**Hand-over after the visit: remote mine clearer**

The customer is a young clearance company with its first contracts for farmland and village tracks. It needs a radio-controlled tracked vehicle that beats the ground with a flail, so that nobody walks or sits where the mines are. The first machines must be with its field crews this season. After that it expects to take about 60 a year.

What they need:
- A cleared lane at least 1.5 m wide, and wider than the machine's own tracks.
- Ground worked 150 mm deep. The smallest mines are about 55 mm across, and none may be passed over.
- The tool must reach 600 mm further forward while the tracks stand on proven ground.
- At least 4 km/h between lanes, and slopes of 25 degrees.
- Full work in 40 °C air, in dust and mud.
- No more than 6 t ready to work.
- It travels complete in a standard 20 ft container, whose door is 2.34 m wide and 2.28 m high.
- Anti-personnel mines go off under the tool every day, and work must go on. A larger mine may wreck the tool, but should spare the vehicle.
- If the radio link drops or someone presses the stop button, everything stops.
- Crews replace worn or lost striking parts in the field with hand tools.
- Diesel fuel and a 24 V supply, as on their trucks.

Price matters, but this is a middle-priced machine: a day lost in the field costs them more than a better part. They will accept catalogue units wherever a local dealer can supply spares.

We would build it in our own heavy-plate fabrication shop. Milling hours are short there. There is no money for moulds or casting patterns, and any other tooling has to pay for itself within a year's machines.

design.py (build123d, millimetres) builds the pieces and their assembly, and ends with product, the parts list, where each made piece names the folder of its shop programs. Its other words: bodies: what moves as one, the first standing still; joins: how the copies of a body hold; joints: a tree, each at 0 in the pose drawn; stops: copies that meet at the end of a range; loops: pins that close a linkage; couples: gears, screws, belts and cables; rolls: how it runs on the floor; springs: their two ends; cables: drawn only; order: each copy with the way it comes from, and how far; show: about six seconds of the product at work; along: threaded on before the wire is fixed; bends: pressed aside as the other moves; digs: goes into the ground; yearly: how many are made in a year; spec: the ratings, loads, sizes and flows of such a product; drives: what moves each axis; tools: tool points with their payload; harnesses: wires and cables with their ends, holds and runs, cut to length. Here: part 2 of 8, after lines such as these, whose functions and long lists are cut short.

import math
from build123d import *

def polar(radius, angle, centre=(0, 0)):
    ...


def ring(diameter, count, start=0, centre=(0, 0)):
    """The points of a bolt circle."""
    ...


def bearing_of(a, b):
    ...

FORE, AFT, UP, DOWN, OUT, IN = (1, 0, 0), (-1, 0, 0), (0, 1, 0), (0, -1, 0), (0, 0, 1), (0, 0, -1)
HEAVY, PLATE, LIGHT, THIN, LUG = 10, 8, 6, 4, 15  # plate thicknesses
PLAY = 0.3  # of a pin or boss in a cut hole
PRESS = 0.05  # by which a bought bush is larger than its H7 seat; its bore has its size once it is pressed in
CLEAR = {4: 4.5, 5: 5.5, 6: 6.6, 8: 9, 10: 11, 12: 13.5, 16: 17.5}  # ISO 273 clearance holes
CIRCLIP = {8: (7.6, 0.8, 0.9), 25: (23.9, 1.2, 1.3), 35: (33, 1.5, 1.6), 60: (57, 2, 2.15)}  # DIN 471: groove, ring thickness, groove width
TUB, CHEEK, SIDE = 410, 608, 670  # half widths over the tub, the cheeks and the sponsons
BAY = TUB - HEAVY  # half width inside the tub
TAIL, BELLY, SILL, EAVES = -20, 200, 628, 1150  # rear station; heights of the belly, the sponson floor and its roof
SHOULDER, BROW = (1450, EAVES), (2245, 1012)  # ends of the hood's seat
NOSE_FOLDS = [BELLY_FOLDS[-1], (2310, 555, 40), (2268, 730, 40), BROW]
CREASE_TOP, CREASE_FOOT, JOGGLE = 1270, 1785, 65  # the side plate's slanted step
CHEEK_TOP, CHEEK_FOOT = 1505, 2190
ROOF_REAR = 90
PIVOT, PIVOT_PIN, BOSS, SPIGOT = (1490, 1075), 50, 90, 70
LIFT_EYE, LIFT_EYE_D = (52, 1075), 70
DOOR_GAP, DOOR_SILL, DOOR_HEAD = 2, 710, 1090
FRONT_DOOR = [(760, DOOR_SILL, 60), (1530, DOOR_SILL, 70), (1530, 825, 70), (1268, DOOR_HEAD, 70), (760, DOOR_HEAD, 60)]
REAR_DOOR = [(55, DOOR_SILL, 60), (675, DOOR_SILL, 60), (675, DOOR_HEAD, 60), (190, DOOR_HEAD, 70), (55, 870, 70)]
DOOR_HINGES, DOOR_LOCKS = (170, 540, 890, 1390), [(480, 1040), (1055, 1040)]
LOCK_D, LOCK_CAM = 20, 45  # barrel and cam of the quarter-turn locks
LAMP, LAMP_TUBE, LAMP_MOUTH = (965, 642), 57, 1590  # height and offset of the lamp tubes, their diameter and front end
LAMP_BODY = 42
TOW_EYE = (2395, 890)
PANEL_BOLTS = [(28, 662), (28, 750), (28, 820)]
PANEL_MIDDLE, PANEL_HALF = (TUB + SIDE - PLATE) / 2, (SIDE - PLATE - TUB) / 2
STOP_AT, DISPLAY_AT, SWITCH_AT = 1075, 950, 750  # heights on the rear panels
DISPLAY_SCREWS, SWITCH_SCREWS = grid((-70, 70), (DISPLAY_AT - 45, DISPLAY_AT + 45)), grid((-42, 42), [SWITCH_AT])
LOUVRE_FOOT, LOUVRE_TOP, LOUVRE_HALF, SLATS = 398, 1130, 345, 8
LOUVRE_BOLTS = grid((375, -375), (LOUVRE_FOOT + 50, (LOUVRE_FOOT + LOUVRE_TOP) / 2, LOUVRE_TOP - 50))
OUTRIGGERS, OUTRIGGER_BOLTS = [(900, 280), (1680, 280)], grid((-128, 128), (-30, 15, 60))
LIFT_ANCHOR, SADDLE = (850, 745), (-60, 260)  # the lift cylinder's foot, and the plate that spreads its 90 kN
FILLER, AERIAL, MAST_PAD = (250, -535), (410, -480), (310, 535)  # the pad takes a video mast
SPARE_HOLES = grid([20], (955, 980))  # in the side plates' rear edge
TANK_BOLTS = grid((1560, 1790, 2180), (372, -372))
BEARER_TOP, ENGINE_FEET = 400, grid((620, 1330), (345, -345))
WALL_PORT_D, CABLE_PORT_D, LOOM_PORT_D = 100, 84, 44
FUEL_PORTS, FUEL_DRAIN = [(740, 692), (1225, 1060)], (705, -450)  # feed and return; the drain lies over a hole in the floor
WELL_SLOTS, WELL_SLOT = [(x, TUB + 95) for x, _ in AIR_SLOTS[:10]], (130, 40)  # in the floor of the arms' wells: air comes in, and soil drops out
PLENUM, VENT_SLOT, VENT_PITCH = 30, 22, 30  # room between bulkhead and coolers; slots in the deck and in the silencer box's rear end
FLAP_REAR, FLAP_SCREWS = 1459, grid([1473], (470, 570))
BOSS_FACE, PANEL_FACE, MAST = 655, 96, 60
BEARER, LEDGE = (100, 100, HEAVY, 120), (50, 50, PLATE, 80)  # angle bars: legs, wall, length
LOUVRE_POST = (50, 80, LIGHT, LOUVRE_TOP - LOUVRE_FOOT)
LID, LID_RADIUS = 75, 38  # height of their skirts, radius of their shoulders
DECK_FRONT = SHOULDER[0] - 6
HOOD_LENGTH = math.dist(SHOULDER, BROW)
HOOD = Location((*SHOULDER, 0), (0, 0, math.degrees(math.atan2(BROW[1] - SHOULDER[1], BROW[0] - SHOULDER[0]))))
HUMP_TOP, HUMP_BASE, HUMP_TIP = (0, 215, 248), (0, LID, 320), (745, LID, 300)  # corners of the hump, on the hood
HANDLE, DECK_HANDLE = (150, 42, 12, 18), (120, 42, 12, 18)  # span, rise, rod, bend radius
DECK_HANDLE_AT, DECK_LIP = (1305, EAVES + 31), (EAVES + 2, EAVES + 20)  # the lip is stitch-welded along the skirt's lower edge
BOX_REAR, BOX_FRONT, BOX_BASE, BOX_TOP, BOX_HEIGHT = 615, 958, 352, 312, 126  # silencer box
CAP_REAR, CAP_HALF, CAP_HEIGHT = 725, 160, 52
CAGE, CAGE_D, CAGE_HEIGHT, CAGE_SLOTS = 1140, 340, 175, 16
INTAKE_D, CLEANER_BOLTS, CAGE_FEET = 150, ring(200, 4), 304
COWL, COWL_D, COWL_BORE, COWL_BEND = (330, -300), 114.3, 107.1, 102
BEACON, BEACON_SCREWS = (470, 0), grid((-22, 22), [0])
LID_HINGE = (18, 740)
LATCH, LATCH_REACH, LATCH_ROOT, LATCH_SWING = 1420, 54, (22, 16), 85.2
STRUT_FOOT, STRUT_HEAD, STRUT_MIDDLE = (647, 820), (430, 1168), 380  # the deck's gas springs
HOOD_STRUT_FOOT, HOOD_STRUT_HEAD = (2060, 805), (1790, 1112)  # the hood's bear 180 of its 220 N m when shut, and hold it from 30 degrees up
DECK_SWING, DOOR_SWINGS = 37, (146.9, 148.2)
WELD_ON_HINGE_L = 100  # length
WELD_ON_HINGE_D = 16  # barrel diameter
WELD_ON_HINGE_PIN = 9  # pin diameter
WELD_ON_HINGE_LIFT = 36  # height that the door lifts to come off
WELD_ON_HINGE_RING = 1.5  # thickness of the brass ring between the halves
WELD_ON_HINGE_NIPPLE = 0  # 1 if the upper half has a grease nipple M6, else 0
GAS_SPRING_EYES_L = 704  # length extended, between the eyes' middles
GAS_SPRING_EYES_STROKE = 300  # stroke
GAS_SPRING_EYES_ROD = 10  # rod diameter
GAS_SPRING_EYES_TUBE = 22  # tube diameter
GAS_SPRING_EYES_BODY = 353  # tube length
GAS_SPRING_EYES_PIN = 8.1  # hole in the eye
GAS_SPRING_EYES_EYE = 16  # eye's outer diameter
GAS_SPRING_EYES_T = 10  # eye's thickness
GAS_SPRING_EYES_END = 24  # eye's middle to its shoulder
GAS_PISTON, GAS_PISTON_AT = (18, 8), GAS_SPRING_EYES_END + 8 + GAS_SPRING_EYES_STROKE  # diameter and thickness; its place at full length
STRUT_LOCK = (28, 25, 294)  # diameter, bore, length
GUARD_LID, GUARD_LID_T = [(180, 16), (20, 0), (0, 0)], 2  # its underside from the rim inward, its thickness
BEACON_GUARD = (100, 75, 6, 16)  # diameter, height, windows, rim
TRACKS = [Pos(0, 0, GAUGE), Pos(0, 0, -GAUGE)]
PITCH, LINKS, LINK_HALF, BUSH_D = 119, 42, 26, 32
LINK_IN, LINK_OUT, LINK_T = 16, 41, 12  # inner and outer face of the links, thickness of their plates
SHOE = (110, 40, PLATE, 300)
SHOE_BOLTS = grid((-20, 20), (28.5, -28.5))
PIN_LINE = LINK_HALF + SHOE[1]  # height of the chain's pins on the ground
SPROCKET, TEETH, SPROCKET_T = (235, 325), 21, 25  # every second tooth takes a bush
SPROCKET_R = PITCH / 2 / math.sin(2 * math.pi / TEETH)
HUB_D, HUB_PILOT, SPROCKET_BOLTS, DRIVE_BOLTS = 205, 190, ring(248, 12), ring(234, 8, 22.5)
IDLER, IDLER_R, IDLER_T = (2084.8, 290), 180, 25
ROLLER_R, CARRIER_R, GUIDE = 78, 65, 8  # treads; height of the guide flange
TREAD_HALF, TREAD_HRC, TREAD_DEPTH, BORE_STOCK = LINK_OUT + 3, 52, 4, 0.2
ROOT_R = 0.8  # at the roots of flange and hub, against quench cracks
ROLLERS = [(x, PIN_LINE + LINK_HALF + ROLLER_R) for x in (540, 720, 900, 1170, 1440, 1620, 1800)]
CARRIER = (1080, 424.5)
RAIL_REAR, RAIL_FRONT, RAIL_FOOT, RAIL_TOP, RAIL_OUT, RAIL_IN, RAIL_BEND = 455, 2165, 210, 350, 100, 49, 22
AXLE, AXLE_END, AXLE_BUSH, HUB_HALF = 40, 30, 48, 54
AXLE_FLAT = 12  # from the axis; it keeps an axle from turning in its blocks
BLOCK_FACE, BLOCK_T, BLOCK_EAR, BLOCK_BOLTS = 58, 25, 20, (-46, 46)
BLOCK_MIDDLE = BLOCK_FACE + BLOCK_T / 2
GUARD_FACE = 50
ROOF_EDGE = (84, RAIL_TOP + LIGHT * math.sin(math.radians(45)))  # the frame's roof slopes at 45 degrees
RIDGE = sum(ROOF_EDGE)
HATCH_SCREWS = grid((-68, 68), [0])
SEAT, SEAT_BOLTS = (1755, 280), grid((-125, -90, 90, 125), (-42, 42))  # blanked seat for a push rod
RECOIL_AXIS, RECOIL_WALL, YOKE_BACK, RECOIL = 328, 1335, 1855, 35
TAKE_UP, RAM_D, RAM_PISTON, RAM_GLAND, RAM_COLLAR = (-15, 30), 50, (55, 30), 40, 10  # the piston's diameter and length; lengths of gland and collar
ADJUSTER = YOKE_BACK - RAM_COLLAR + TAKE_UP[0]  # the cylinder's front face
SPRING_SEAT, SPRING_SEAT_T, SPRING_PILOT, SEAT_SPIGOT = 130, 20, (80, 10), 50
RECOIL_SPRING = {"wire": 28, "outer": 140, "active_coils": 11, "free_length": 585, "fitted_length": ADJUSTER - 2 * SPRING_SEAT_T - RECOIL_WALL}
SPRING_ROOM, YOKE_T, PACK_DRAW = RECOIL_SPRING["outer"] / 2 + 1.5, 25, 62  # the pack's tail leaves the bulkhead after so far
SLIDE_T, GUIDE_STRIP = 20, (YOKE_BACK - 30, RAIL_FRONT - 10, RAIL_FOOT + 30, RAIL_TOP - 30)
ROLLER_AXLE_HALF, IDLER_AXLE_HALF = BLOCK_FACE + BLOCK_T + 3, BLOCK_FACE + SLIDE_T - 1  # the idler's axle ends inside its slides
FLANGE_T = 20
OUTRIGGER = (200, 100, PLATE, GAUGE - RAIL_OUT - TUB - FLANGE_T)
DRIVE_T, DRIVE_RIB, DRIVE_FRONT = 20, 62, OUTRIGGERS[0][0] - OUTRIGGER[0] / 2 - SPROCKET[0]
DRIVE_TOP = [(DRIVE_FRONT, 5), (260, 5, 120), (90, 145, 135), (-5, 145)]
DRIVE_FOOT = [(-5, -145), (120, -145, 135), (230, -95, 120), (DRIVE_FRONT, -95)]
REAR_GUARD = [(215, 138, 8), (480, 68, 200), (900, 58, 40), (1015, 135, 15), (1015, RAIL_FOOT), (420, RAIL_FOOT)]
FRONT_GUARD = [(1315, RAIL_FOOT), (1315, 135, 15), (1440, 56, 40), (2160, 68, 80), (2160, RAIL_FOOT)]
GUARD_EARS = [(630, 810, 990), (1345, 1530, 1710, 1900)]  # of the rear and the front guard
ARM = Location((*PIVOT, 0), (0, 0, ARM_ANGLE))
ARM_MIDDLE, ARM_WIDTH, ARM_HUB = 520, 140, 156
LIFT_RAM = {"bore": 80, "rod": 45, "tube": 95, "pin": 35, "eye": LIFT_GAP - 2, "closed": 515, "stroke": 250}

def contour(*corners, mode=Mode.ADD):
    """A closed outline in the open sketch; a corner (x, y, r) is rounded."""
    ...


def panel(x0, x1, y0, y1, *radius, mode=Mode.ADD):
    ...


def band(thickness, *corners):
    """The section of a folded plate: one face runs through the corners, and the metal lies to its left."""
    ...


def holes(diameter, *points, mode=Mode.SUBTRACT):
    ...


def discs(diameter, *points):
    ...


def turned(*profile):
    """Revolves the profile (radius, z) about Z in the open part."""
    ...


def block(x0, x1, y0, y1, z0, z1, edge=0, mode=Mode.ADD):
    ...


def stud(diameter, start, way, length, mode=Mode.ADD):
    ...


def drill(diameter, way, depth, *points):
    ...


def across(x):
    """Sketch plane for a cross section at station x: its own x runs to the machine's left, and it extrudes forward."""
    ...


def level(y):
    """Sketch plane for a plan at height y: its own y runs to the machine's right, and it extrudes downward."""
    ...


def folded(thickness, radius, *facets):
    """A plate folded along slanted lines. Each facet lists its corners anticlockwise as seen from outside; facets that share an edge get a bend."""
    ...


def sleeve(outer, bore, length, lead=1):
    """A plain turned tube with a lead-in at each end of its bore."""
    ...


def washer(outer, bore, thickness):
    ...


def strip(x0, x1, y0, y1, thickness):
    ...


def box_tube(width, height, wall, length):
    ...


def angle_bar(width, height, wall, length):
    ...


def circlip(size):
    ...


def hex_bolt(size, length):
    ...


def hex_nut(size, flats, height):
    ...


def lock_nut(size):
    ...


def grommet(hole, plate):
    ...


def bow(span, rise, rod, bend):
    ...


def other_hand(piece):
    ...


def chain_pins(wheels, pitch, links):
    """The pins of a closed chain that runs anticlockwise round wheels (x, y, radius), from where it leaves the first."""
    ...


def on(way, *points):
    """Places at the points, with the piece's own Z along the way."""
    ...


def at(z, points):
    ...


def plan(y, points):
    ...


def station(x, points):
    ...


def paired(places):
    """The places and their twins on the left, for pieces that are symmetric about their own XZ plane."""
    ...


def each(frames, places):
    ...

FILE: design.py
def make_right_side_plate():
    top, foot = (CREASE_TOP, EAVES, SIDE), (CREASE_FOOT, SILL, SIDE)
    inner_top, inner_foot = (CREASE_TOP + JOGGLE, EAVES, CHEEK), (CREASE_FOOT + JOGGLE, SILL, CHEEK)
    with BuildPart() as part:
        folded(PLATE, 2 * PLATE, [(0, SILL, SIDE), foot, top, (0, EAVES, SIDE)], [foot, inner_foot, inner_top, top],
               [inner_foot, (CHEEK_FOOT, SILL, CHEEK), (CHEEK_FOOT, SILL + PLATE, CHEEK), (CHEEK_TOP, EAVES, CHEEK), inner_top])
        fillet(part.edges().filter_by(Axis.Z).sort_by_distance((0, EAVES, SIDE))[0], 45)
        with BuildSketch(Plane.XY.offset(SIDE)):
            contour(*FRONT_DOOR)
            contour(*REAR_DOOR)
            discs(LIFT_EYE_D, LIFT_EYE)
            discs(SPIGOT + PLAY, PIVOT)
            discs(CLEAR[8], *PANEL_BOLTS, *SPARE_HOLES)
        extrude(amount=TUB - SIDE, mode=Mode.SUBTRACT)
        drill(20, -joggle_face().z_dir, PLATE, joggle_face().origin)  # for the lamp's lead
    return part.part


def joggle_face():
    """The slanted step of the right side plate, where the lamp tube's axis meets it."""
    y, z = LAMP
    x = CREASE_TOP + (CREASE_FOOT - CREASE_TOP) * (EAVES - y) / (EAVES - SILL) + JOGGLE * (SIDE - z) / (SIDE - CHEEK)
    return Plane((x, y, z), z_dir=Vector(CREASE_FOOT - CREASE_TOP, SILL - EAVES, 0).cross(Vector(JOGGLE, 0, CHEEK - SIDE)))


def make_left_side_plate():
    return other_hand(make_right_side_plate())


def sponson_edge(crease):
    """The outer edge of a sponson's roof or floor, where it follows the side plate's step."""
    return [(crease - 18, SIDE - PLATE), (crease + JOGGLE - 18, CHEEK - PLATE)]


def sponson_roof(*openings):
    with BuildPart() as part:
        with BuildSketch():
            contour((ROOF_REAR, TUB), (ROOF_REAR, SIDE - PLATE), *sponson_edge(CREASE_TOP), (PIVOT[0], CHEEK - PLATE), (PIVOT[0], TUB))
            holes(6, *FLAP_SCREWS, (LATCH, TUB + 50))
            for diameter, (x, z) in openings:
                holes(diameter, (x, abs(z)))
        extrude(amount=PLATE)
    return part.part


def make_right_roof():
    return sponson_roof()


def make_left_roof():
    return sponson_roof((56, FILLER), (20, AERIAL))


def make_right_floor():
    root, tip = (CHEEK_FOOT + 15, SILL, TUB), (CHEEK_FOOT + 15, SILL, CHEEK - PLATE)
    with BuildPart() as part:
        folded(PLATE, 3 * PLATE, [(0, SILL, TUB), root, tip, *plan(SILL, sponson_edge(CREASE_FOOT - PLATE)[::-1]), (0, SILL, SIDE - PLATE)],
               [root, (2298, 570, TUB), (2298, 570, TUB + 130), tip])
        with BuildSketch(level(SILL + PLATE)):
            with Locations(*WELL_SLOTS):
                SlotOverall(*WELL_SLOT, rotation=90)
        extrude(amount=PLATE, mode=Mode.SUBTRACT)
    return part.part


def make_left_floor():
    floor = other_hand(make_right_floor())
    with BuildPart() as part:
        add(floor)
        drill(36, UP, PLATE, *plan(SILL, [FUEL_DRAIN]))
    return part.part


def door(corners, lock):
    with BuildPart() as part:
        with BuildSketch():
            contour(*corners)
            offset(amount=-DOOR_GAP)
            holes(LOCK_D, lock)
        extrude(amount=PLATE)
    return part.part


def make_rear_door():
    return door(REAR_DOOR, DOOR_LOCKS[0])


def make_front_door():
    return door(FRONT_DOOR, DOOR_LOCKS[1])


def make_left_rear_door():
    return make_rear_door()


def make_left_front_door():
    return make_front_door()


def weld_on_hinge_helper(side):
    """Half a drop-shaped barrel with its rounded end; side -1 is the lower half."""
    long = (WELD_ON_HINGE_L - WELD_ON_HINGE_RING) / 2
    with BuildPart() as half:
        with Locations(Location((0, side * (WELD_ON_HINGE_L - long) / 2, WELD_ON_HINGE_D / 2), (90, 0, 0))):
            Cylinder(WELD_ON_HINGE_D / 2, long)
        fillet(half.edges().filter_by(GeomType.CIRCLE).sort_by(lambda e: side * e.center().Y)[-1], WELD_ON_HINGE_D * 0.36)
        block(0, WELD_ON_HINGE_D / 2, side * WELD_ON_HINGE_RING / 2, side * (WELD_ON_HINGE_L - WELD_ON_HINGE_D) / 2, 0, WELD_ON_HINGE_D / 2)
    return half.part


def make_weld_on_hinge_lower_half():
    with BuildPart() as half:
        add(weld_on_hinge_helper(-1))
        with Locations(Location((0, (WELD_ON_HINGE_LIFT - WELD_ON_HINGE_RING) / 2, WELD_ON_HINGE_D / 2), (90, 0, 0))):
            Cylinder(WELD_ON_HINGE_PIN / 2, WELD_ON_HINGE_LIFT + WELD_ON_HINGE_RING)
        chamfer(half.edges().filter_by(GeomType.CIRCLE).sort_by(Axis.Y)[-1], WELD_ON_HINGE_PIN * 0.15)
    return half.part


def make_weld_on_hinge_upper_half():
    with BuildPart() as half:
        add(weld_on_hinge_helper(1))
        with Locations(Location((0, WELD_ON_HINGE_LIFT / 2, WELD_ON_HINGE_D / 2), (90, 0, 0))):
            Cylinder(WELD_ON_HINGE_PIN / 2 + 0.1, WELD_ON_HINGE_LIFT + 2, mode=Mode.SUBTRACT)
        if WELD_ON_HINGE_NIPPLE:
            with Locations((0, WELD_ON_HINGE_L / 4, WELD_ON_HINGE_D - 0.5)):
                Cylinder(3.8, 3.5, align=(Align.CENTER, Align.CENTER, Align.MIN))
                Cylinder(2.2, 8, align=(Align.CENTER, Align.CENTER, Align.MIN))
                with Locations((0, 0, 7)):
                    Cylinder(3.2, 2.5, align=(Align.CENTER, Align.CENTER, Align.MIN))
                Cylinder(1, 20, mode=Mode.SUBTRACT)  # the grease's way to the pin
    return half.part


def make_weld_on_hinge_ring():
    with BuildPart() as ring:
        with Locations(Location((0, 0, WELD_ON_HINGE_D / 2), (90, 0, 0))):
            Cylinder(WELD_ON_HINGE_D / 2, WELD_ON_HINGE_RING - 0.04)
            Cylinder(WELD_ON_HINGE_PIN / 2 + 0.1, WELD_ON_HINGE_RING, mode=Mode.SUBTRACT)
    return ring.part


HINGE_PLACES = paired([Location((x, DOOR_SILL + DOOR_GAP / 2, SIDE), (0, 0, 180 * k - 90)) for k, x in enumerate(DOOR_HINGES)])  # pins opposed


def hinge_halves(way):
    """Each half is turned on its pin so that its welding edge points this way, and lies on its own plate."""
    axis = Pos(0, 0, WELD_ON_HINGE_D / 2)
    return [place * axis * Rot(0, 90 * (Plane(place).x_dir.dot(Vector(way)) < 0), 0) * axis.inverse() for place in HINGE_PLACES]


def make_hinge_pin_half():
    return make_weld_on_hinge_lower_half()


def make_hinge_ring():
    return make_weld_on_hinge_ring()


def make_hinge_door_half():
    return make_weld_on_hinge_upper_half()


def make_lock_tab():
    with BuildPart() as part:  # the door shuts against it, and the cam turns in behind it
        with BuildSketch():
            panel(-25, 25, 25, 85, 8)
        extrude(amount=PLATE)
    return part.part


def make_lock_barrel():
    with BuildPart() as part:  # screwed into the door from behind
        turned((6.05, -PLATE), (14, -PLATE), (14, 0), (LOCK_D / 2, 0), (LOCK_D / 2, PLATE), (6.05, PLATE))
    return part.part


def make_lock_cam():
    with BuildPart() as part:
        stud(12, (0, 0, 0), IN, PLATE + 1)
        block(-3.5, 3.5, -3.5, 3.5, 0, PLATE - 1)  # square for the key
        with BuildSketch(Plane.XY.offset(-PLATE - 0.5)):
            panel(-10, LOCK_CAM, -10, 10, 6)
        extrude(amount=-THIN)
    return part.part


LOCK_PLACES = paired([Location((*lock, SIDE - PLATE), (0, 0, 90)) for lock in DOOR_LOCKS])


def pivot_boss(spigot, length):
    bore = PIVOT_PIN / 2 + 0.1
    with BuildPart() as part:
        turned((bore + 1, -spigot), (SPIGOT / 2 - 1, -spigot), (SPIGOT / 2, 1 - spigot), (SPIGOT / 2, 0), (BOSS / 2, 0), (BOSS / 2, length - 3),
               (BOSS / 2 - 3, length), (bore + 1, length), (bore, length - 1), (bore, 1 - spigot))
    return part.part


def make_outer_boss():
    return pivot_boss(PLATE, BOSS_FACE - CHEEK)


def make_inner_boss():
    return pivot_boss(HEAVY, ARM_MIDDLE - ARM_HUB / 2 - 1 - TUB)


def make_lamp_tube():
    face = joggle_face()
    with BuildPart() as part:
        with BuildSketch(across(LAMP_MOUTH - face.origin.X)):
            Circle(LAMP_TUBE / 2)
            holes(LAMP_TUBE - 2 * THIN, (0, 0))
        extrude(amount=-200)
        split(bisect_by=Plane((0, 0, 0), z_dir=(face.z_dir.X, math.hypot(face.z_dir.Y, face.z_dir.Z), 0)))
    return part.part


def lamp_tube_places():
    (x, y, z), normal = joggle_face().origin, joggle_face().z_dir
    return [Location((x, y, side * z), (side * math.degrees(math.atan2(normal.Z, normal.Y)), 0, 0)) for side in (1, -1)]


def make_lamp():
    radius = LAMP_BODY / 2
    with BuildPart() as part:
        turned((0, -24), (4, -24), (4, -16), (radius - 2, -16), (radius, -14), (radius, 0), (LAMP_TUBE / 2, 0), (LAMP_TUBE / 2, 6),
                (radius + 1, 8), (12, 12), (0, 13))
    return part.part


def make_lamp_sleeve():
    return washer(LAMP_TUBE - 2 * THIN + 1, LAMP_BODY - 1, 14)


def make_tow_eye():
    knee, crease = Vector(NOSE_FOLDS[1][:2]), Vector(NOSE_FOLDS[2][:2])
    top, foot = crease + (Vector(BROW) - crease) * 0.84, crease + (knee - crease) * 0.7
    with BuildPart() as part:
        with BuildSketch():
            contour((top.X, top.Y), NOSE_FOLDS[2], (foot.X, foot.Y), (2335, 620, 20), (2520, 966, 76))
            holes(85, TOW_EYE)
            holes(16, (2325, 735), (2385, 775))
        extrude(amount=20)
    return part.part


def make_lift_lug():
    drop = SILL + PLATE + LUG - LIFT_ANCHOR[1]
    with BuildPart() as part:
        with BuildSketch():
            contour((SADDLE[0], drop), (SADDLE[1], drop), (SADDLE[1], drop + 25), (34, drop + 80, 15), (34, 38, 30), (-45, 38, 35))
            holes(LIFT_RAM["pin"] + PLAY, (0, 0))
        extrude(amount=LUG)
    return part.part


def make_lift_saddle():
    return strip(*SADDLE, -PANEL_HALF, PANEL_HALF, LUG)


def make_engine_bearer():
    with BuildPart() as part:
        add(angle_bar(*BEARER))
        drill(CLEAR[16], UP, HEAVY, (BAY - ENGINE_FEET[0][1], 0, 0))
    return part.part


def wall_angle(x, y, side):
    """The place of an angle bar that hangs inside the tub's wall with one leg level at height y."""
    return Location(Plane((x, y, side * BAY), x_dir=(0, 0, -side), z_dir=(-side, 0, 0)))


def make_tank_ledge():
    with BuildPart() as part:
        add(angle_bar(*LEDGE))
        drill(8, UP, PLATE, (BAY - TANK_BOLTS[0][1], 0, 0))
    return part.part


def rear_panel(*openings):
    """Closes a sponson's rear end. Its flanges point aft, and stop below the lifting eye."""
    with BuildPart() as part:
        with BuildSketch(level(EAVES - PLATE - 1)):
            band(THIN, (8, -PANEL_HALF), (PANEL_FACE + THIN, -PANEL_HALF, 2.5 * THIN), (PANEL_FACE + THIN, PANEL_HALF, 2.5 * THIN), (8, PANEL_HALF))
        extrude(amount=EAVES - SILL - 2 * PLATE - 1)
        for side in (1, -1):
            block(0, PANEL_FACE + THIN, LIFT_EYE[1] - LIFT_EYE_D, EAVES, side * (PANEL_HALF - 3 * THIN), side * SIDE, mode=Mode.SUBTRACT)
        drill(CLEAR[8], OUT, 2 * PANEL_HALF, *at(-PANEL_HALF, PANEL_BOLTS))
        for diameter, points in openings:
            drill(diameter, FORE, THIN, *station(PANEL_FACE, points))
    return part.part


def make_stop_panel():
    return rear_panel((22.3, [(0, STOP_AT)]), (44, [(0, DISPLAY_AT)]), (CLEAR[5], DISPLAY_SCREWS))


def make_switch_panel():
    return rear_panel((62, [(0, SWITCH_AT)]), (CLEAR[5], SWITCH_SCREWS))


def make_panel_bolt():
    return hex_bolt(8, 25)


def make_panel_nut():
    return lock_nut(8)


def make_panel_screw():
    return hex_bolt(8, 12)


def make_louvre_post():
    with BuildPart() as part:
        add(angle_bar(*LOUVRE_POST))
        drill(CLEAR[10], UP, LIGHT, *[(z - LOUVRE_HALF, 0, y - (LOUVRE_FOOT + LOUVRE_TOP) / 2) for z, y in LOUVRE_BOLTS[:3]])
    return part.part


def make_louvre_slat():
    with BuildPart() as part:
        with BuildSketch():
            band(PLATE, (-8, 42), (-72, 12, LID_RADIUS), (-72, -21))
        extrude(amount=LOUVRE_HALF, both=True)
    return part.part


def make_louvre_bolt():
    return hex_bolt(10, 16)


def flap_strip(rear, front, thickness):
    with BuildPart() as part:
        with BuildSketch():
            panel(rear, front, -78, 78, 3)
            holes(CLEAR[6], *[(x, z - ARM_MIDDLE) for x, z in FLAP_SCREWS])
        extrude(amount=thickness)
    return part.part


def make_arm_flap():
    return flap_strip(FLAP_REAR, FLAP_REAR + 51, PLATE)


def make_flap_bar():
    return flap_strip(FLAP_REAR, FLAP_REAR + 28, THIN)


def make_flap_screw():
    return hex_bolt(6, 20)


def make_aerial_mast():
    with BuildPart() as part:
        turned((8, 0), (20, 0), (20, 10), (14, 16), (14, MAST - 1), (13, MAST), (8, MAST))
    return part.part


def make_aerial():
    with BuildPart() as part:
        turned((0, -MAST - 12), (6, -MAST - 12), (6, -20), (8, -20), (8, 0), (14, 0), (14, 190), (9, 198), (0, 198))
    return part.part


# Deck and hood
def lid_section():
    band(PLATE, (TUB, 0), (TUB, LID, LID_RADIUS), (-TUB, LID, LID_RADIUS), (-TUB, 0))


def make_deck():
    with BuildPart() as part:
        with BuildSketch(across(TAIL)):
            lid_section()
        extrude(amount=DECK_FRONT - TAIL)
        with BuildSketch(level(LID)):
            panel(BOX_REAR + 20, BOX_FRONT - 20, -BOX_TOP, BOX_TOP, 20)
            discs(INTAKE_D, (CAGE, 0))
            discs(CLEAR[8], *[(CAGE + x, z) for x, z in CLEANER_BOLTS])
            discs(COWL_BORE, COWL)
            discs(48, *ring(270, 12, 15, (CAGE, 0)))  # cooling air
            discs(CLEAR[8], *ring(CAGE_FEET, 4, 30, (CAGE, 0)))
            with Locations(BEACON):
                discs(22, (0, 0))
                discs(CLEAR[6], *BEACON_SCREWS)
            with Locations((208, 0)), GridLocations(1, VENT_PITCH, 1, 22):  # vent strip
                SlotOverall(110, VENT_SLOT)
        extrude(amount=PLATE, mode=Mode.SUBTRACT)
    return part.part


def hump_corners(y):
    """The rear and front end of the hump's right flank at height y on the hood."""
    spread = (HUMP_BASE[2] - HUMP_TOP[2]) * (LID - y) / (HUMP_TOP[1] - LID)
    return [(x, y, z + spread) for x, _, z in (HUMP_BASE, HUMP_TIP)]


def make_hood():
    (_, _, rear), (tip, _, front) = hump_corners(LID - PLATE)
    with BuildPart() as part:
        with BuildSketch(across(0)):
            lid_section()
        extrude(amount=HOOD_LENGTH)
        with BuildSketch(level(LID)):
            contour((0, rear), (0, -rear), (tip, -front), (tip, front))
        extrude(amount=PLATE, mode=Mode.SUBTRACT)
    return part.part


def make_hump():
    right = [HUMP_TOP, *hump_corners(LID - 42), HUMP_TIP]
    left = [(x, y, -z) for x, y, z in right[::-1]]
    with BuildPart() as part:
        folded(PLATE, LID_RADIUS - PLATE, [HUMP_TOP, HUMP_TIP, left[0], left[-1]], right, left)
    return part.part


def make_hump_grille():
    top, foot = HUMP_TOP[1] - 11.2, LID - 20
    wide, narrow = [hump_corners(y)[0][2] - 9.65 for y in (foot, top)]
    with BuildPart() as part:
        with BuildSketch():
            contour((-wide, foot), (wide, foot), (narrow, top, 34), (-narrow, top, 34))
            with Locations((0, 135)), GridLocations(27, 1, 17, 1):
                SlotOverall(116, VENT_SLOT, rotation=90, mode=Mode.SUBTRACT)
        extrude(amount=THIN)
    return part.part


def make_lid_end():
    half, top, radius = TUB - PLATE, LID - PLATE, LID_RADIUS - PLATE
    with BuildPart() as part:
        with BuildSketch():
            contour((-half, 0), (half, 0), (half, top, radius), (-half, top, radius))
        extrude(amount=PLATE)
    return part.part


LID_ENDS = [*on(FORE, (TAIL, EAVES, 0)), *each([HOOD], on(AFT, (HOOD_LENGTH, 0, 0)))]


def make_lid_hinge():
    (diameter, length), half = LID_HINGE, LID_HINGE[1] / 4
    with BuildPart() as part:
        turned((0, 0), (5, 0), (5, half), (diameter / 2, half), (diameter / 2, length / 2, 5), (0, length / 2))
        mirror(about=Plane.XY)
    return part.part


def make_lid_knuckle():
    diameter, length = LID_HINGE
    with BuildPart() as part:
        Cylinder(diameter / 2, length / 2 - PLAY)
        Cylinder(5.1, length, mode=Mode.SUBTRACT)
    return part.part


LID_HINGES = [Pos(TAIL - LID_HINGE[0] / 2, EAVES), HOOD * Pos(HOOD_LENGTH + LID_HINGE[0] / 2, 1.2)]


def make_lid_wear_plate():
    return strip(-30, 30, 18, LID, HEAVY)


def make_deck_stop():
    """Drawn from the hinge; with the deck open its toe bears on the tub side's rear edge."""
    face = LID_HINGE[0] / 2
    toe = [spot(Rot(0, 0, -DECK_SWING), point) for point in ((face, -25), (face, -50), (face - 20, -50))]
    with BuildPart() as part:
        with BuildSketch():
            contour((face, 35), (face, 5), *toe, (-22, 35, 15))
        extrude(amount=PLATE)
    return part.part


def handle_place():
    ridge, drop = Vector(HUMP_TIP) - Vector(HUMP_TOP), Vector(HUMP_BASE) - Vector(HUMP_TOP)
    return Location(Plane(Vector(HUMP_TOP) + ridge * 0.15 + drop * 0.38, x_dir=ridge, z_dir=drop.cross(ridge)))


def make_handle():
    return bow(*HANDLE)


def make_deck_handle():
    return bow(*DECK_HANDLE)


def make_deck_lip():
    return strip(TAIL, LATCH - 20, *DECK_LIP, THIN)


def make_mast_pad():
    return washer(64, 12, LUG)


BOX_SECTION = [(BOX_BASE, 2.5), (BOX_TOP, BOX_HEIGHT, LID_RADIUS), (-BOX_TOP, BOX_HEIGHT, LID_RADIUS), (-BOX_BASE, 2.5)]
CAP_SECTION = [(CAP_HALF, 0), (CAP_HALF, CAP_HEIGHT, 2.5 * THIN), (-CAP_HALF, CAP_HEIGHT, 2.5 * THIN), (-CAP_HALF, 0)]


def make_silencer_box():
    with BuildPart() as part:
        with BuildSketch(across(BOX_REAR + PLATE)):
            band(PLATE, *BOX_SECTION)
        extrude(amount=BOX_FRONT - BOX_REAR - 2 * PLATE)
        with BuildSketch(level(BOX_HEIGHT)):
            panel(CAP_REAR + 25, BOX_FRONT - 35, 25 - CAP_HALF, CAP_HALF - 25, 20)
        extrude(amount=PLATE, mode=Mode.SUBTRACT)
    return part.part


def make_box_end():
    with BuildPart() as part:
        with BuildSketch():
            contour((BOX_BASE, 0), *BOX_SECTION[1:3], (-BOX_BASE, 0))
        extrude(amount=PLATE)
    return part.part


def make_box_grille():
    with BuildPart() as part:  # the box's rear end
        add(make_box_end())
        with BuildSketch():
            with Locations((0, BOX_HEIGHT / 2 - 3)), GridLocations(VENT_PITCH, 1, 20, 1):
                SlotOverall(BOX_HEIGHT - 30, VENT_SLOT, rotation=90)
        extrude(amount=PLATE, mode=Mode.SUBTRACT)
    return part.part


def make_vent_cap():
    with BuildPart() as part:
        with BuildSketch(across(CAP_REAR + THIN)):
            band(THIN, *CAP_SECTION)
        extrude(amount=BOX_FRONT - LIGHT - CAP_REAR - 2 * THIN)
        with BuildSketch():
            panel(CAP_REAR + 60, BOX_FRONT - 45, 10, 32, 4)
        extrude(amount=CAP_HALF, both=True, mode=Mode.SUBTRACT)
    return part.part


def make_cap_end():
    with BuildPart() as part:
        with BuildSketch():
            contour(*CAP_SECTION)
        extrude(amount=THIN)
    return part.part


def slotted_drum(diameter, height, slots=0, rim=0):
    """A rolled ring, plain or with upright windows; its seam lies on +X."""
    with BuildPart() as part:
        with BuildSketch(Plane.XZ.rotated((0, 0, 0.2))):
            panel(diameter / 2 - THIN, diameter / 2, 0, height)
        revolve(axis=Axis.Z, revolution_arc=359.6)
        for k in range(slots):
            with BuildSketch(Plane.XZ.rotated((0, 0, (k + 0.18) * 360 / slots))):
                panel(diameter / 4, diameter, rim, height - rim / 2)
            revolve(axis=Axis.Z, revolution_arc=0.64 * 360 / slots, mode=Mode.SUBTRACT)
    return part.part


def make_intake_guard():
    return slotted_drum(CAGE_D, CAGE_HEIGHT, CAGE_SLOTS, 30)


def make_guard_foot():
    with BuildPart() as part:  # the guard unbolts from under the deck, and frees the precleaner
        with BuildSketch():
            panel(CAGE_FEET / 2 - 14, CAGE_D, -14, 14, 4)
            Circle(CAGE_D / 2 - THIN, mode=Mode.INTERSECT)
            holes(8, (CAGE_FEET / 2, 0))
        extrude(amount=HEAVY)
    return part.part


def make_guard_screw():
    return hex_bolt(8, 18)


def make_guard_lid():
    with BuildPart() as part:  # drawn upside down, as it is spun
        with BuildSketch(Plane.XZ):
            band(GUARD_LID_T, *GUARD_LID)
        revolve(axis=Axis.Z)
    return part.part


def make_beacon_guard():
    return slotted_drum(*BEACON_GUARD)


def make_exhaust_cowl():
    with BuildPart() as part:
        with BuildLine(Plane.XZ):
            CenterArc((-COWL_BEND, 0), COWL_BEND, 0, 90)
        with BuildSketch():
            Circle(COWL_D / 2)
            holes(COWL_BORE, (0, 0))
        sweep()
    return part.part


def make_latch_foot():
    x, z = LATCH_ROOT
    with BuildPart() as part:
        block(x - 8, 62, -14, 14, 0, 6)
        with BuildSketch(Plane.XZ.offset(11.2), Plane.XZ.offset(-14)):
            contour((x - 8, 0), (x + 8, 0), (x + 8, z + 8, 7), (x - 8, z + 8, 7))
        extrude(amount=2.8)
        stud(6, (x, -14, z), UP, 28)
        drill(CLEAR[6], OUT, 6, (50, 0, 0))
    return part.part


def make_lid_latch():
    """The rubber strap is stretched over the lids' shoulder, and its handle hooks behind a keeper on the deck and one on the hood."""
    with BuildPart() as part:
        with BuildSketch(Plane.XZ):
            contour((14, 16), (30, 16), (30, 50), (0, 88), (-52, 94), (-68, 110), (-76, 102), (-60, LID), (-12, LID), (10, 44))
            discs(18, LATCH_ROOT)
            holes(6.1, LATCH_ROOT)
        extrude(amount=11, both=True)
        stud(16, (-LATCH_REACH, -55, LID + 8), UP, 110)
    return part.part


LATCHES = paired([Location(Plane((LATCH, EAVES, TUB), x_dir=OUT, z_dir=UP))])


def make_latch_keeper():
    return strip(0, 30, 0, 10, PLATE)


def make_latch_screw():
    return hex_bolt(6, 12)


def gas_spring_eyes_helper(x, way):
    with BuildPart() as eye:  # a flat eye at x, its neck pointing along way
        Cylinder(GAS_SPRING_EYES_EYE / 2, GAS_SPRING_EYES_T)
        with Locations((way * (GAS_SPRING_EYES_END - 3) / 2, 0, 0)):
            Box(GAS_SPRING_EYES_END - 3, 0.8 * GAS_SPRING_EYES_EYE, GAS_SPRING_EYES_T)
        with Locations(Location((way * (GAS_SPRING_EYES_END - 1.5), 0, 0), (0, 90, 0))):
            Cylinder(0.45 * GAS_SPRING_EYES_EYE, 3)  # the round shoulder
        Cylinder(GAS_SPRING_EYES_PIN / 2, GAS_SPRING_EYES_T, mode=Mode.SUBTRACT)
    return eye.part.moved(Location((x, 0, 0)))

def make_gas_spring_eyes_tube():
    with BuildPart() as tube:
        with Locations(Location((GAS_SPRING_EYES_END, 0, 0), (0, 90, 0))):
            Cylinder(GAS_SPRING_EYES_TUBE / 2, GAS_SPRING_EYES_BODY, align=(Align.CENTER, Align.CENTER, Align.MIN))
        fillet(tube.faces().sort_by(Axis.X)[0].edges(), 0.2 * GAS_SPRING_EYES_TUBE)
        fillet(tube.faces().sort_by(Axis.X)[-1].edges(), 0.1 * GAS_SPRING_EYES_TUBE)
        with Locations(Location((GAS_SPRING_EYES_END + GAS_SPRING_EYES_BODY - 0.6 * GAS_SPRING_EYES_TUBE, 0, 0), (0, 90, 0))):
            Torus(GAS_SPRING_EYES_TUBE / 2 + 0.6, 1.2, mode=Mode.SUBTRACT)  # the groove rolled in to hold the rod's guide
        with Locations(Location((GAS_SPRING_EYES_END + GAS_SPRING_EYES_BODY, 0, 0), (0, 90, 0))):
            Cylinder(GAS_SPRING_EYES_ROD / 2 + 0.1, GAS_SPRING_EYES_BODY - 6, align=(Align.CENTER, Align.CENTER, Align.MAX), mode=Mode.SUBTRACT)
        drill(GAS_PISTON[0] + 0.2, AFT, GAS_SPRING_EYES_STROKE + GAS_PISTON[1] + 2, (GAS_PISTON_AT + GAS_PISTON[1], 0, 0))
        add(gas_spring_eyes_helper(0, 1))
    return tube.part


def make_gas_spring_eyes_rod():
    with BuildPart() as rod:
        with Locations(Location((GAS_SPRING_EYES_L - GAS_SPRING_EYES_END, 0, 0), (0, 90, 0))):
            Cylinder(GAS_SPRING_EYES_ROD / 2, GAS_SPRING_EYES_L - 2 * GAS_SPRING_EYES_END - 8 - GAS_SPRING_EYES_STROKE,
                    align=(Align.CENTER, Align.CENTER, Align.MAX))  # its inner end stops short of the tube's end when pushed in
        stud(GAS_PISTON[0], (GAS_PISTON_AT, 0, 0), FORE, GAS_PISTON[1])
        add(gas_spring_eyes_helper(GAS_SPRING_EYES_L, -1))
    return rod.part


def strut_pin(wall):
    """Drawn from the middle of the eye; it stands on a wall so far from the centre plane."""
    (groove, _, width), seat, foot = CIRCLIP[8], GAS_SPRING_EYES_T / 2 + 0.5, STRUT_MIDDLE - wall
    with BuildPart() as part:
        turned((0, foot), (14, foot), (14, foot + THIN), (9, foot + THIN), (9, -seat), (3.98, -seat), (3.98, seat), (groove / 2, seat), (groove / 2, seat + width), (3.98, seat + width),
               (3.98, seat + 3), (3.5, seat + 3.5), (0, seat + 3.5))
    return part.part

def strut_places(foot, head):
    """The places of a pair of gas springs' feet, and those of their heads."""
    return [[Location((*eye, z), (0, 0, bearing_of(head, foot))) for z in (STRUT_MIDDLE, -STRUT_MIDDLE)] for eye in (foot, head)]


def hood_swing():
    """The hood opens until its gas springs are at full length."""
    foot, head = [Vector(eye) - LID_HINGES[1].position for eye in (HOOD_STRUT_FOOT, HOOD_STRUT_HEAD)]
    opened = math.acos((foot.length ** 2 + head.length ** 2 - GAS_SPRING_EYES_L ** 2) / (2 * foot.length * head.length))
    return math.degrees(opened) - foot.get_angle(head)


STRUT_FEET, STRUT_HEADS = strut_places(STRUT_FOOT, STRUT_HEAD)
HOOD_STRUT_FEET, HOOD_STRUT_HEADS = strut_places(HOOD_STRUT_FOOT, HOOD_STRUT_HEAD)
HOOD_SWING = math.floor(100 * hood_swing()) / 100


def make_strut_rod():
    return make_gas_spring_eyes_rod()


def make_strut_tube():
    return make_gas_spring_eyes_tube()


def make_strut_lock():
    (diameter, bore, length), root = STRUT_LOCK, GAS_SPRING_EYES_L - GAS_SPRING_EYES_END
    with BuildPart() as part:
        stud(diameter, (root, 0, 0), AFT, length)
        drill(bore, AFT, length, (root - 10, 0, 0))
        drill(GAS_SPRING_EYES_ROD, AFT, length, (root, 0, 0))
    return part.part


def make_hood_strut_rod():
    return make_gas_spring_eyes_rod()


def make_hood_strut_tube():
    return make_gas_spring_eyes_tube()


def make_strut_foot_pin():
    return strut_pin(BAY)


def make_strut_head_pin():
    return strut_pin(TUB - PLATE)


def make_strut_foot_clip():
    return circlip(8)


def make_strut_head_clip():
    return circlip(8)


def make_hose_grommet():
    return grommet(WALL_PORT_D, HEAVY)


def make_cable_grommet():
    return grommet(CABLE_PORT_D, HEAVY)


def make_loom_grommet():
    return grommet(LOOM_PORT_D, HEAVY)


# Running gear
TRACK_PINS = chain_pins([(455, PIN_LINE + 1, 1), (455 + 12 * PITCH, PIN_LINE + 1, 1), (*IDLER, math.hypot(IDLER_R + LINK_HALF, PITCH / 2)),
                         (*SPROCKET, SPROCKET_R)], PITCH, LINKS)
TRACK_LINKS = [Location((Vector(a) + Vector(b)) / 2, (0, 0, bearing_of(b, a))) for a, b in zip(TRACK_PINS, TRACK_PINS[1:] + TRACK_PINS[:1])]
SPROCKET_PLACE = Location((*SPROCKET, 0), (0, 0, bearing_of(SPROCKET, min(TRACK_PINS))))
WHEELS = on(OUT, *at(0, ROLLERS))
ROOF_HATCHES = paired(on((0, 1, 1), (1330, RIDGE - 48, 48)))


def make_right_rail():
    with BuildPart() as part:
        with BuildSketch(across(RAIL_REAR)):
            band(HEAVY, (-RAIL_IN, RAIL_TOP), (-RAIL_OUT, RAIL_TOP, RAIL_BEND), (-RAIL_OUT, RAIL_FOOT, RAIL_BEND), (-RAIL_IN, RAIL_FOOT))
        extrude(amount=RAIL_FRONT - RAIL_REAR)
        block(RECOIL_WALL - 21, ADJUSTER + PACK_DRAW + 3, RECOIL_AXIS, RAIL_TOP, 0, SPRING_ROOM, mode=Mode.SUBTRACT)  # for the recoil pack
        drill(10, UP, HEAVY, *[(x + dx, RAIL_FOOT, BLOCK_MIDDLE) for x, _ in ROLLERS for dx in BLOCK_BOLTS])
        drill(10, UP, HEAVY, *[(x, RAIL_FOOT, BLOCK_MIDDLE) for ears in GUARD_EARS for x in ears])
        drill(10, DOWN, HEAVY, *[(CARRIER[0] + dx, RAIL_TOP, BLOCK_MIDDLE) for dx in BLOCK_BOLTS])
    return part.part


def make_left_rail():
    return other_hand(make_right_rail())


def frame_roof(rear, front, hatches=()):
    with BuildPart() as part:
        with BuildSketch(across(rear)):
            band(LIGHT, ROOF_EDGE, (0, RIDGE, 3 * LIGHT), (-ROOF_EDGE[0], ROOF_EDGE[1]))
        extrude(amount=front - rear)
        for place in hatches:
            with BuildSketch(Plane(place)):
                RectangleRounded(110, 44, 10)
                discs(6, *HATCH_SCREWS)
            extrude(amount=LIGHT + 1, both=True, mode=Mode.SUBTRACT)
    return part.part


def make_rear_frame_roof():
    return frame_roof(RAIL_REAR + 20, CARRIER[0] - 85)


def make_front_frame_roof():
    return frame_roof(CARRIER[0] + 85, YOKE_BACK - 5, ROOF_HATCHES)


def make_grease_hatch():
    with BuildPart() as part:
        with BuildSketch():
            RectangleRounded(165, 70, 12)
            holes(CLEAR[6], *HATCH_SCREWS)
        extrude(amount=THIN)
    return part.part


def make_hatch_screw():
    return hex_bolt(6, 10)


def chain_guard(corners, rollers):
    with BuildPart() as part:
        with BuildSketch():
            contour(*corners)
            for x, y in rollers:
                contour((x - 64, RAIL_FOOT), (x - 64, y - 5, 12), (x - 30, y - 36, 12), (x + 30, y - 36, 12), (x + 64, y - 5, 12),
                        (x + 64, RAIL_FOOT), mode=Mode.SUBTRACT)
        extrude(amount=PLATE)
    return part.part


def make_rear_guard():
    return chain_guard(REAR_GUARD, ROLLERS[:3])


def make_front_guard():
    return chain_guard(FRONT_GUARD, ROLLERS[4:])


def make_guard_ear():
    with BuildPart() as part:
        with BuildSketch():
            panel(-22, 22, GUARD_FACE + PLATE - BLOCK_MIDDLE, BLOCK_MIDDLE - GUARD_FACE - PLATE)
            holes(CLEAR[10], (0, 0))
        extrude(amount=BLOCK_EAR)
    return part.part


EAR_PLACES = each(TRACKS, paired(on(DOWN, *[(x, RAIL_FOOT, BLOCK_MIDDLE) for ears in GUARD_EARS for x in ears])))


def make_guard_bolt():
    return hex_bolt(10, 30)


def make_rod_seat():
    with BuildPart() as part:
        with BuildSketch():
            RectangleRounded(290, 124, 8)
            holes(76, (20, 0))
            holes(12, *SEAT_BOLTS)
        extrude(amount=LUG)
    return part.part


def make_seat_bolt():
    return hex_bolt(12, 12)


def make_outrigger():
    return box_tube(*OUTRIGGER)


def make_outrigger_flange():
    with BuildPart() as part:
        with BuildSketch():
            panel(-155, 155, -65, 88, 12)
            holes(16, *OUTRIGGER_BOLTS)
            holes(40, (0, 0))
        extrude(amount=FLANGE_T)
    return part.part


def make_frame_bolt():
    return hex_bolt(16, 30)


def make_drive_plate():
    with BuildPart() as part:
        with BuildSketch():
            contour((-145, -145, 140), *DRIVE_FOOT[1:], *DRIVE_TOP[:-1], (-145, 145, 140))
            holes(HUB_PILOT + PLAY, (0, 0))
            holes(CLEAR[16], *DRIVE_BOLTS)
        extrude(amount=DRIVE_T)
    return part.part


def make_upper_drive_rib():
    return folded_strip(LUG, DRIVE_RIB, *DRIVE_TOP)


def make_lower_drive_rib():
    return folded_strip(LUG, DRIVE_RIB, *DRIVE_FOOT)


def make_rail_tie():
    with BuildPart() as part:  # joins the two rails' rear ends
        with BuildSketch():
            panel(HEAVY - RAIL_OUT, RAIL_OUT - HEAVY, RAIL_FOOT + HEAVY, RAIL_TOP - HEAVY, RAIL_BEND - HEAVY + 2)
            panel(-RAIL_IN, RAIL_IN, RAIL_FOOT, RAIL_FOOT + 30, 6, mode=Mode.SUBTRACT)  # clears the rear roller
        extrude(amount=LUG)
    return part.part


def make_travel_motor():
    with BuildPart() as part:
        turned((0, -85), (70, -85), (80, -75), (80, -22), (HUB_PILOT / 2 - 1, -22), (HUB_PILOT / 2, -21), (HUB_PILOT / 2, 0), (134, 0), (134, 22),
               (70, 22), (70, 150), (0, 150))
        drill(16, OUT, 22, *at(0, DRIVE_BOLTS))
        stud(12, (0, 0, -85), IN, 12)  # speed pickup with an M12 socket
    return part.part


def make_drive_hub():
    face, back, radius = -SPROCKET_T / 2, 22.1 - RAIL_OUT, HUB_D / 2
    with BuildPart() as part:
        turned((70.05, back), (radius, back), (radius, face - 20), (140, face - 20), (140, face), (radius, face), (radius, 104), (radius - 6, 110),
               (88, 110), (88, 106), (82, 106), (82, 112), (24, 112), (24, 108), (12, 108), (12, 114), (0, 114), (0, back + 128), (70.05, back + 128))
        drill(16, IN, 20, *at(face, SPROCKET_BOLTS))
        drill(16, IN, 4, *at(112, ring(120, 2, 60)))  # oil plugs
    return part.part


def toothed(radius, teeth, roller, tip):
    """A sprocket's outline in the open sketch, with a gap on +X."""
    seat = roller / 2 + 0.02 * roller
    with BuildSketch(mode=Mode.PRIVATE) as gap:
        contour((-2 * seat, 0, seat), polar(5 * seat, -30, (-2 * seat, 0)), polar(5 * seat, 30, (-2 * seat, 0)))
    Circle(radius + tip)
    with PolarLocations(radius + 0.02 * roller, teeth):
        add(gap.sketch, mode=Mode.SUBTRACT)


def make_sprocket():
    with BuildPart() as part:
        with BuildSketch():
            toothed(SPROCKET_R, TEETH, BUSH_D, 12)
            holes(HUB_D + PLAY, (0, 0))
            holes(CLEAR[16], *SPROCKET_BOLTS)
        extrude(amount=SPROCKET_T / 2, both=True)
    return part.part


def make_sprocket_bolt():
    return hex_bolt(16, 45)


def make_drive_bolt():
    return hex_bolt(16, 40)


def roller(radius, blank=False):
    """The lathe follows the blank: it has stock in its bore, and sharp corners that the finishing tool's nose rounds."""
    bore = AXLE_BUSH / 2
    stock, root = (BORE_STOCK, []) if blank else (0, [ROOT_R])
    half = [(radius + GUIDE, LINK_IN - 7), (radius, LINK_IN - 3, *root), (radius, TREAD_HALF), (radius - 1, TREAD_HALF + 1),
            (34, TREAD_HALF + 1, *root), (34, HUB_HALF), (bore + 1, HUB_HALF), (bore - stock, HUB_HALF - 1 - stock)]
    with BuildPart() as part:
        turned(*[(r, -z, *rest) for r, z, *rest in half[::-1]], *half)
    return part.part


def flanged_bush():
    seat = (AXLE_BUSH + PRESS) / 2
    with BuildPart() as part:
        turned((AXLE / 2, -35), (seat, -35), (seat, 0), (30, 0), (30, 3.75), (AXLE / 2, 3.75))
    return part.part


def make_track_roller():
    return roller(ROLLER_R)


def make_carrier_roller():
    return roller(CARRIER_R)


def make_roller_bush():
    return flanged_bush()


def make_carrier_bush():
    return flanged_bush()


def make_idler_bush():
    return flanged_bush()


def axle_blank(end):
    radius = AXLE / 2 - 0.04
    half = [(radius, BLOCK_FACE - 1), (radius - 1, BLOCK_FACE), (AXLE_END / 2, BLOCK_FACE), (AXLE_END / 2, end - 1), (AXLE_END / 2 - 1, end),
            (0, end)]
    with BuildPart() as part:
        turned(*[(r, -z) for r, z in half[::-1]], *half)
    return part.part


def flatted_axle(end):
    with BuildPart() as part:
        add(axle_blank(end))
        for side in (1, -1):
            block(AXLE_FLAT, AXLE, -AXLE, AXLE, side * BLOCK_FACE, side * RAIL_OUT, mode=Mode.SUBTRACT)
    return part.part


def make_roller_axle():
    return flatted_axle(ROLLER_AXLE_HALF)


def axle_hole(place=Location()):
    """The seat of an axle's end in the open sketch, with its flat toward +X."""
    with BuildSketch(mode=Mode.PRIVATE) as seat:
        Circle((AXLE_END + PLAY) / 2)
        panel(AXLE_FLAT + PLAY / 2, AXLE, -AXLE, AXLE, mode=Mode.SUBTRACT)
    add(place * seat.sketch, mode=Mode.SUBTRACT)


def make_idler_axle():
    return flatted_axle(IDLER_AXLE_HALF)


def axle_block(reach):
    """Carries an axle at reach from the rail; its foot lies toward +X."""
    ear = reach - BLOCK_EAR
    with BuildPart() as part:
        with BuildSketch():
            contour((reach, 60), (ear, 60), (ear, 30, 4), (-30, 30, 29), (-30, -30, 29), (ear, -30, 4), (ear, -60), (reach, -60))
            axle_hole()
        extrude(amount=BLOCK_T)
        drill(CLEAR[10], AFT, BLOCK_EAR, *[(reach, y, BLOCK_T / 2) for y in BLOCK_BOLTS])
    return part.part


def make_roller_block():
    return axle_block(RAIL_FOOT - ROLLERS[0][1])


def make_carrier_block():
    return axle_block(CARRIER[1] - RAIL_TOP)


def make_roller_bolt():
    return hex_bolt(10, 30)


def make_carrier_bolt():
    return hex_bolt(10, 30)


def idler_blank(stock):
    """With so much stock on its tread."""
    with BuildPart() as part:
        with BuildSketch():
            Circle(IDLER_R + stock)
            holes(70 + PLAY, (0, 0))
            holes(48, *ring(250, 6, 20))
        extrude(amount=IDLER_T)
    return part.part


def make_idler_disc():
    return idler_blank(0)


def make_idler_ring():
    return washer(2 * (IDLER_R + GUIDE), 310, IDLER_T)


def make_idler_hub():
    return sleeve(70, AXLE_BUSH, 2 * HUB_HALF)


def make_idler_slide():
    with BuildPart() as part:
        with BuildSketch():
            panel(YOKE_BACK + YOKE_T, IDLER[0] + 55, RAIL_FOOT + HEAVY + 0.5, RAIL_TOP - HEAVY - 0.5, 3)
            axle_hole(Location(IDLER, 180))
        extrude(amount=SLIDE_T)
    return part.part


def make_guide_strip():
    return strip(*GUIDE_STRIP, HEAVY)


def make_yoke_back():
    half = [(BLOCK_FACE + 12, RECOIL_AXIS - 62), (BLOCK_FACE + 12, RAIL_TOP - HEAVY - 2), (RAIL_IN - 2, RAIL_TOP - HEAVY - 2),
            (RAIL_IN - 2, RECOIL_AXIS + 45, 15)]
    with BuildPart() as part:
        with BuildSketch():
            contour(*half, *[(-z, *rest) for z, *rest in half[::-1]])
            holes(24, (0, RECOIL_AXIS))
        extrude(amount=YOKE_T)
    return part.part


def make_recoil_bulkhead():
    web, bend = RAIL_OUT - HEAVY, RAIL_BEND - HEAVY + 2
    half = [(web, RAIL_FOOT + HEAVY, bend), (web, RAIL_TOP - HEAVY, bend), (SPRING_ROOM - 1, RAIL_TOP - HEAVY), (SPRING_ROOM - 1, RAIL_TOP + 5),
            (30, RECOIL_AXIS + 68)]
    with BuildPart() as part:
        with BuildSketch():
            contour(*half, *[(-z, *rest) for z, *rest in half[::-1]])
            holes(SEAT_SPIGOT + PLAY, (0, RECOIL_AXIS))
        extrude(amount=20)
    return part.part


def make_grease_cylinder():
    """Drawn from its front face. Its tail is the spring's tie rod, and ends in the grease valve under the frame's hatch."""
    wall, (pilot, rise), (bore, piston) = RECOIL_WALL - ADJUSTER, SPRING_PILOT, RAM_PISTON
    stop = wall + SPRING_SEAT_T + rise + RECOIL
    with BuildPart() as part:
        turned((0, 0), (SPRING_SEAT / 2, 0), (SPRING_SEAT / 2, -SPRING_SEAT_T), (pilot / 2, -SPRING_SEAT_T), (pilot / 2, -SPRING_SEAT_T - rise),
               (35, -SPRING_SEAT_T - 2 * rise), (35, stop), (12, stop), (12, wall - 46), (4, wall - 46), (4, wall - 60), (0, wall - 60))
        drill(RAM_D + 0.1, IN, RAM_GLAND, (0, 0, 0))
        drill(bore + 0.1, IN, TAKE_UP[1] - TAKE_UP[0] + piston + 1, (0, 0, -RAM_GLAND))
        drill(4, IN, 55 - wall, (0, 0, 0))  # the grease's way
    return part.part


def make_grease_ram():
    (bore, piston), collar, neck = RAM_PISTON, -TAKE_UP[0], -RAM_GLAND - TAKE_UP[1]
    with BuildPart() as part:
        stud(bore, (0, 0, neck), IN, piston)
        stud(RAM_D, (0, 0, neck), OUT, collar - neck)
        with BuildSketch(Plane.XY.offset(collar)):  # by this it is screwed into the yoke
            RegularPolygon(30, 6, major_radius=False)
        extrude(amount=RAM_COLLAR)
        stud(24, (0, 0, collar + RAM_COLLAR), OUT, YOKE_T)
    return part.part


def make_recoil_seat():
    (pilot, rise), spigot, rim = SPRING_PILOT, SEAT_SPIGOT / 2, SPRING_SEAT / 2
    top = SPRING_SEAT_T + rise
    with BuildPart() as part:  # its spigot lies in the bulkhead, and the nut bears on the spigot's end
        turned((12.5, -20), (spigot - 1, -20), (spigot, -19), (spigot, 0), (rim, 0), (rim, SPRING_SEAT_T), (pilot / 2, SPRING_SEAT_T), (pilot / 2, top - 1),
               (pilot / 2 - 1, top), (12.5, top))
    return part.part


ADJUSTERS = each(TRACKS, on(FORE, (ADJUSTER, RECOIL_AXIS, 0)))


def make_recoil_nut():
    return hex_nut(24, 36, 21.5)


def make_recoil_spring():
    return washer(RECOIL_SPRING["outer"], RECOIL_SPRING["outer"] - 2 * RECOIL_SPRING["wire"], RECOIL_SPRING["fitted_length"])


def make_track_chain():
    half = PITCH / 2
    with BuildPart() as link:
        for z, x in ((LINK_IN, -half), (LINK_OUT - LINK_T, half)):  # each link is cranked: its bush end lies inside its pin end
            with BuildSketch(Plane.XY.offset(z)):
                panel(0, x, -LINK_HALF, LINK_HALF)
                discs(2 * LINK_HALF, (x, 0))
            extrude(amount=LINK_T)
        block(-32, 32, -LINK_HALF, LINK_HALF, LINK_IN, LINK_OUT)
        drill(20.4, OUT, LINK_OUT, (half, 0, 0))
        stud(BUSH_D, (-half, 0, 0), OUT, LINK_IN)
        stud(20, (-half, 0, 0), OUT, LINK_OUT + 1.5)
        mirror(about=Plane.XY)
        drill(10, DOWN, 16, *plan(LINK_HALF, SHOE_BOLTS))
    return Part([place * link.part.solid() for place in TRACK_LINKS])


def chain_threads():
    return [thread for link in map(Plane, TRACK_LINKS) for thread in tapped(10, -link.y_dir, 16,
            *map(link.from_local_coords, plan(LINK_HALF, SHOE_BOLTS)))]


def make_track_shoe():
    with BuildPart() as part:
        add(angle_bar(*SHOE))
        drill(CLEAR[10], UP, PLATE, *[(SHOE[0] / 2 + x, 0, z) for x, z in SHOE_BOLTS])
    return part.part


def make_shoe_bolt():
    return hex_bolt(10, 20)


# Arms
ARMS = [ARM * Pos(0, 0, ARM_MIDDLE), ARM * Pos(0, 0, -ARM_MIDDLE)]


def spot(frame, point):
    """Where a point of an arm or of the tool lies in the side view."""
    return tuple((frame * Pos(*point)).position)[:2]
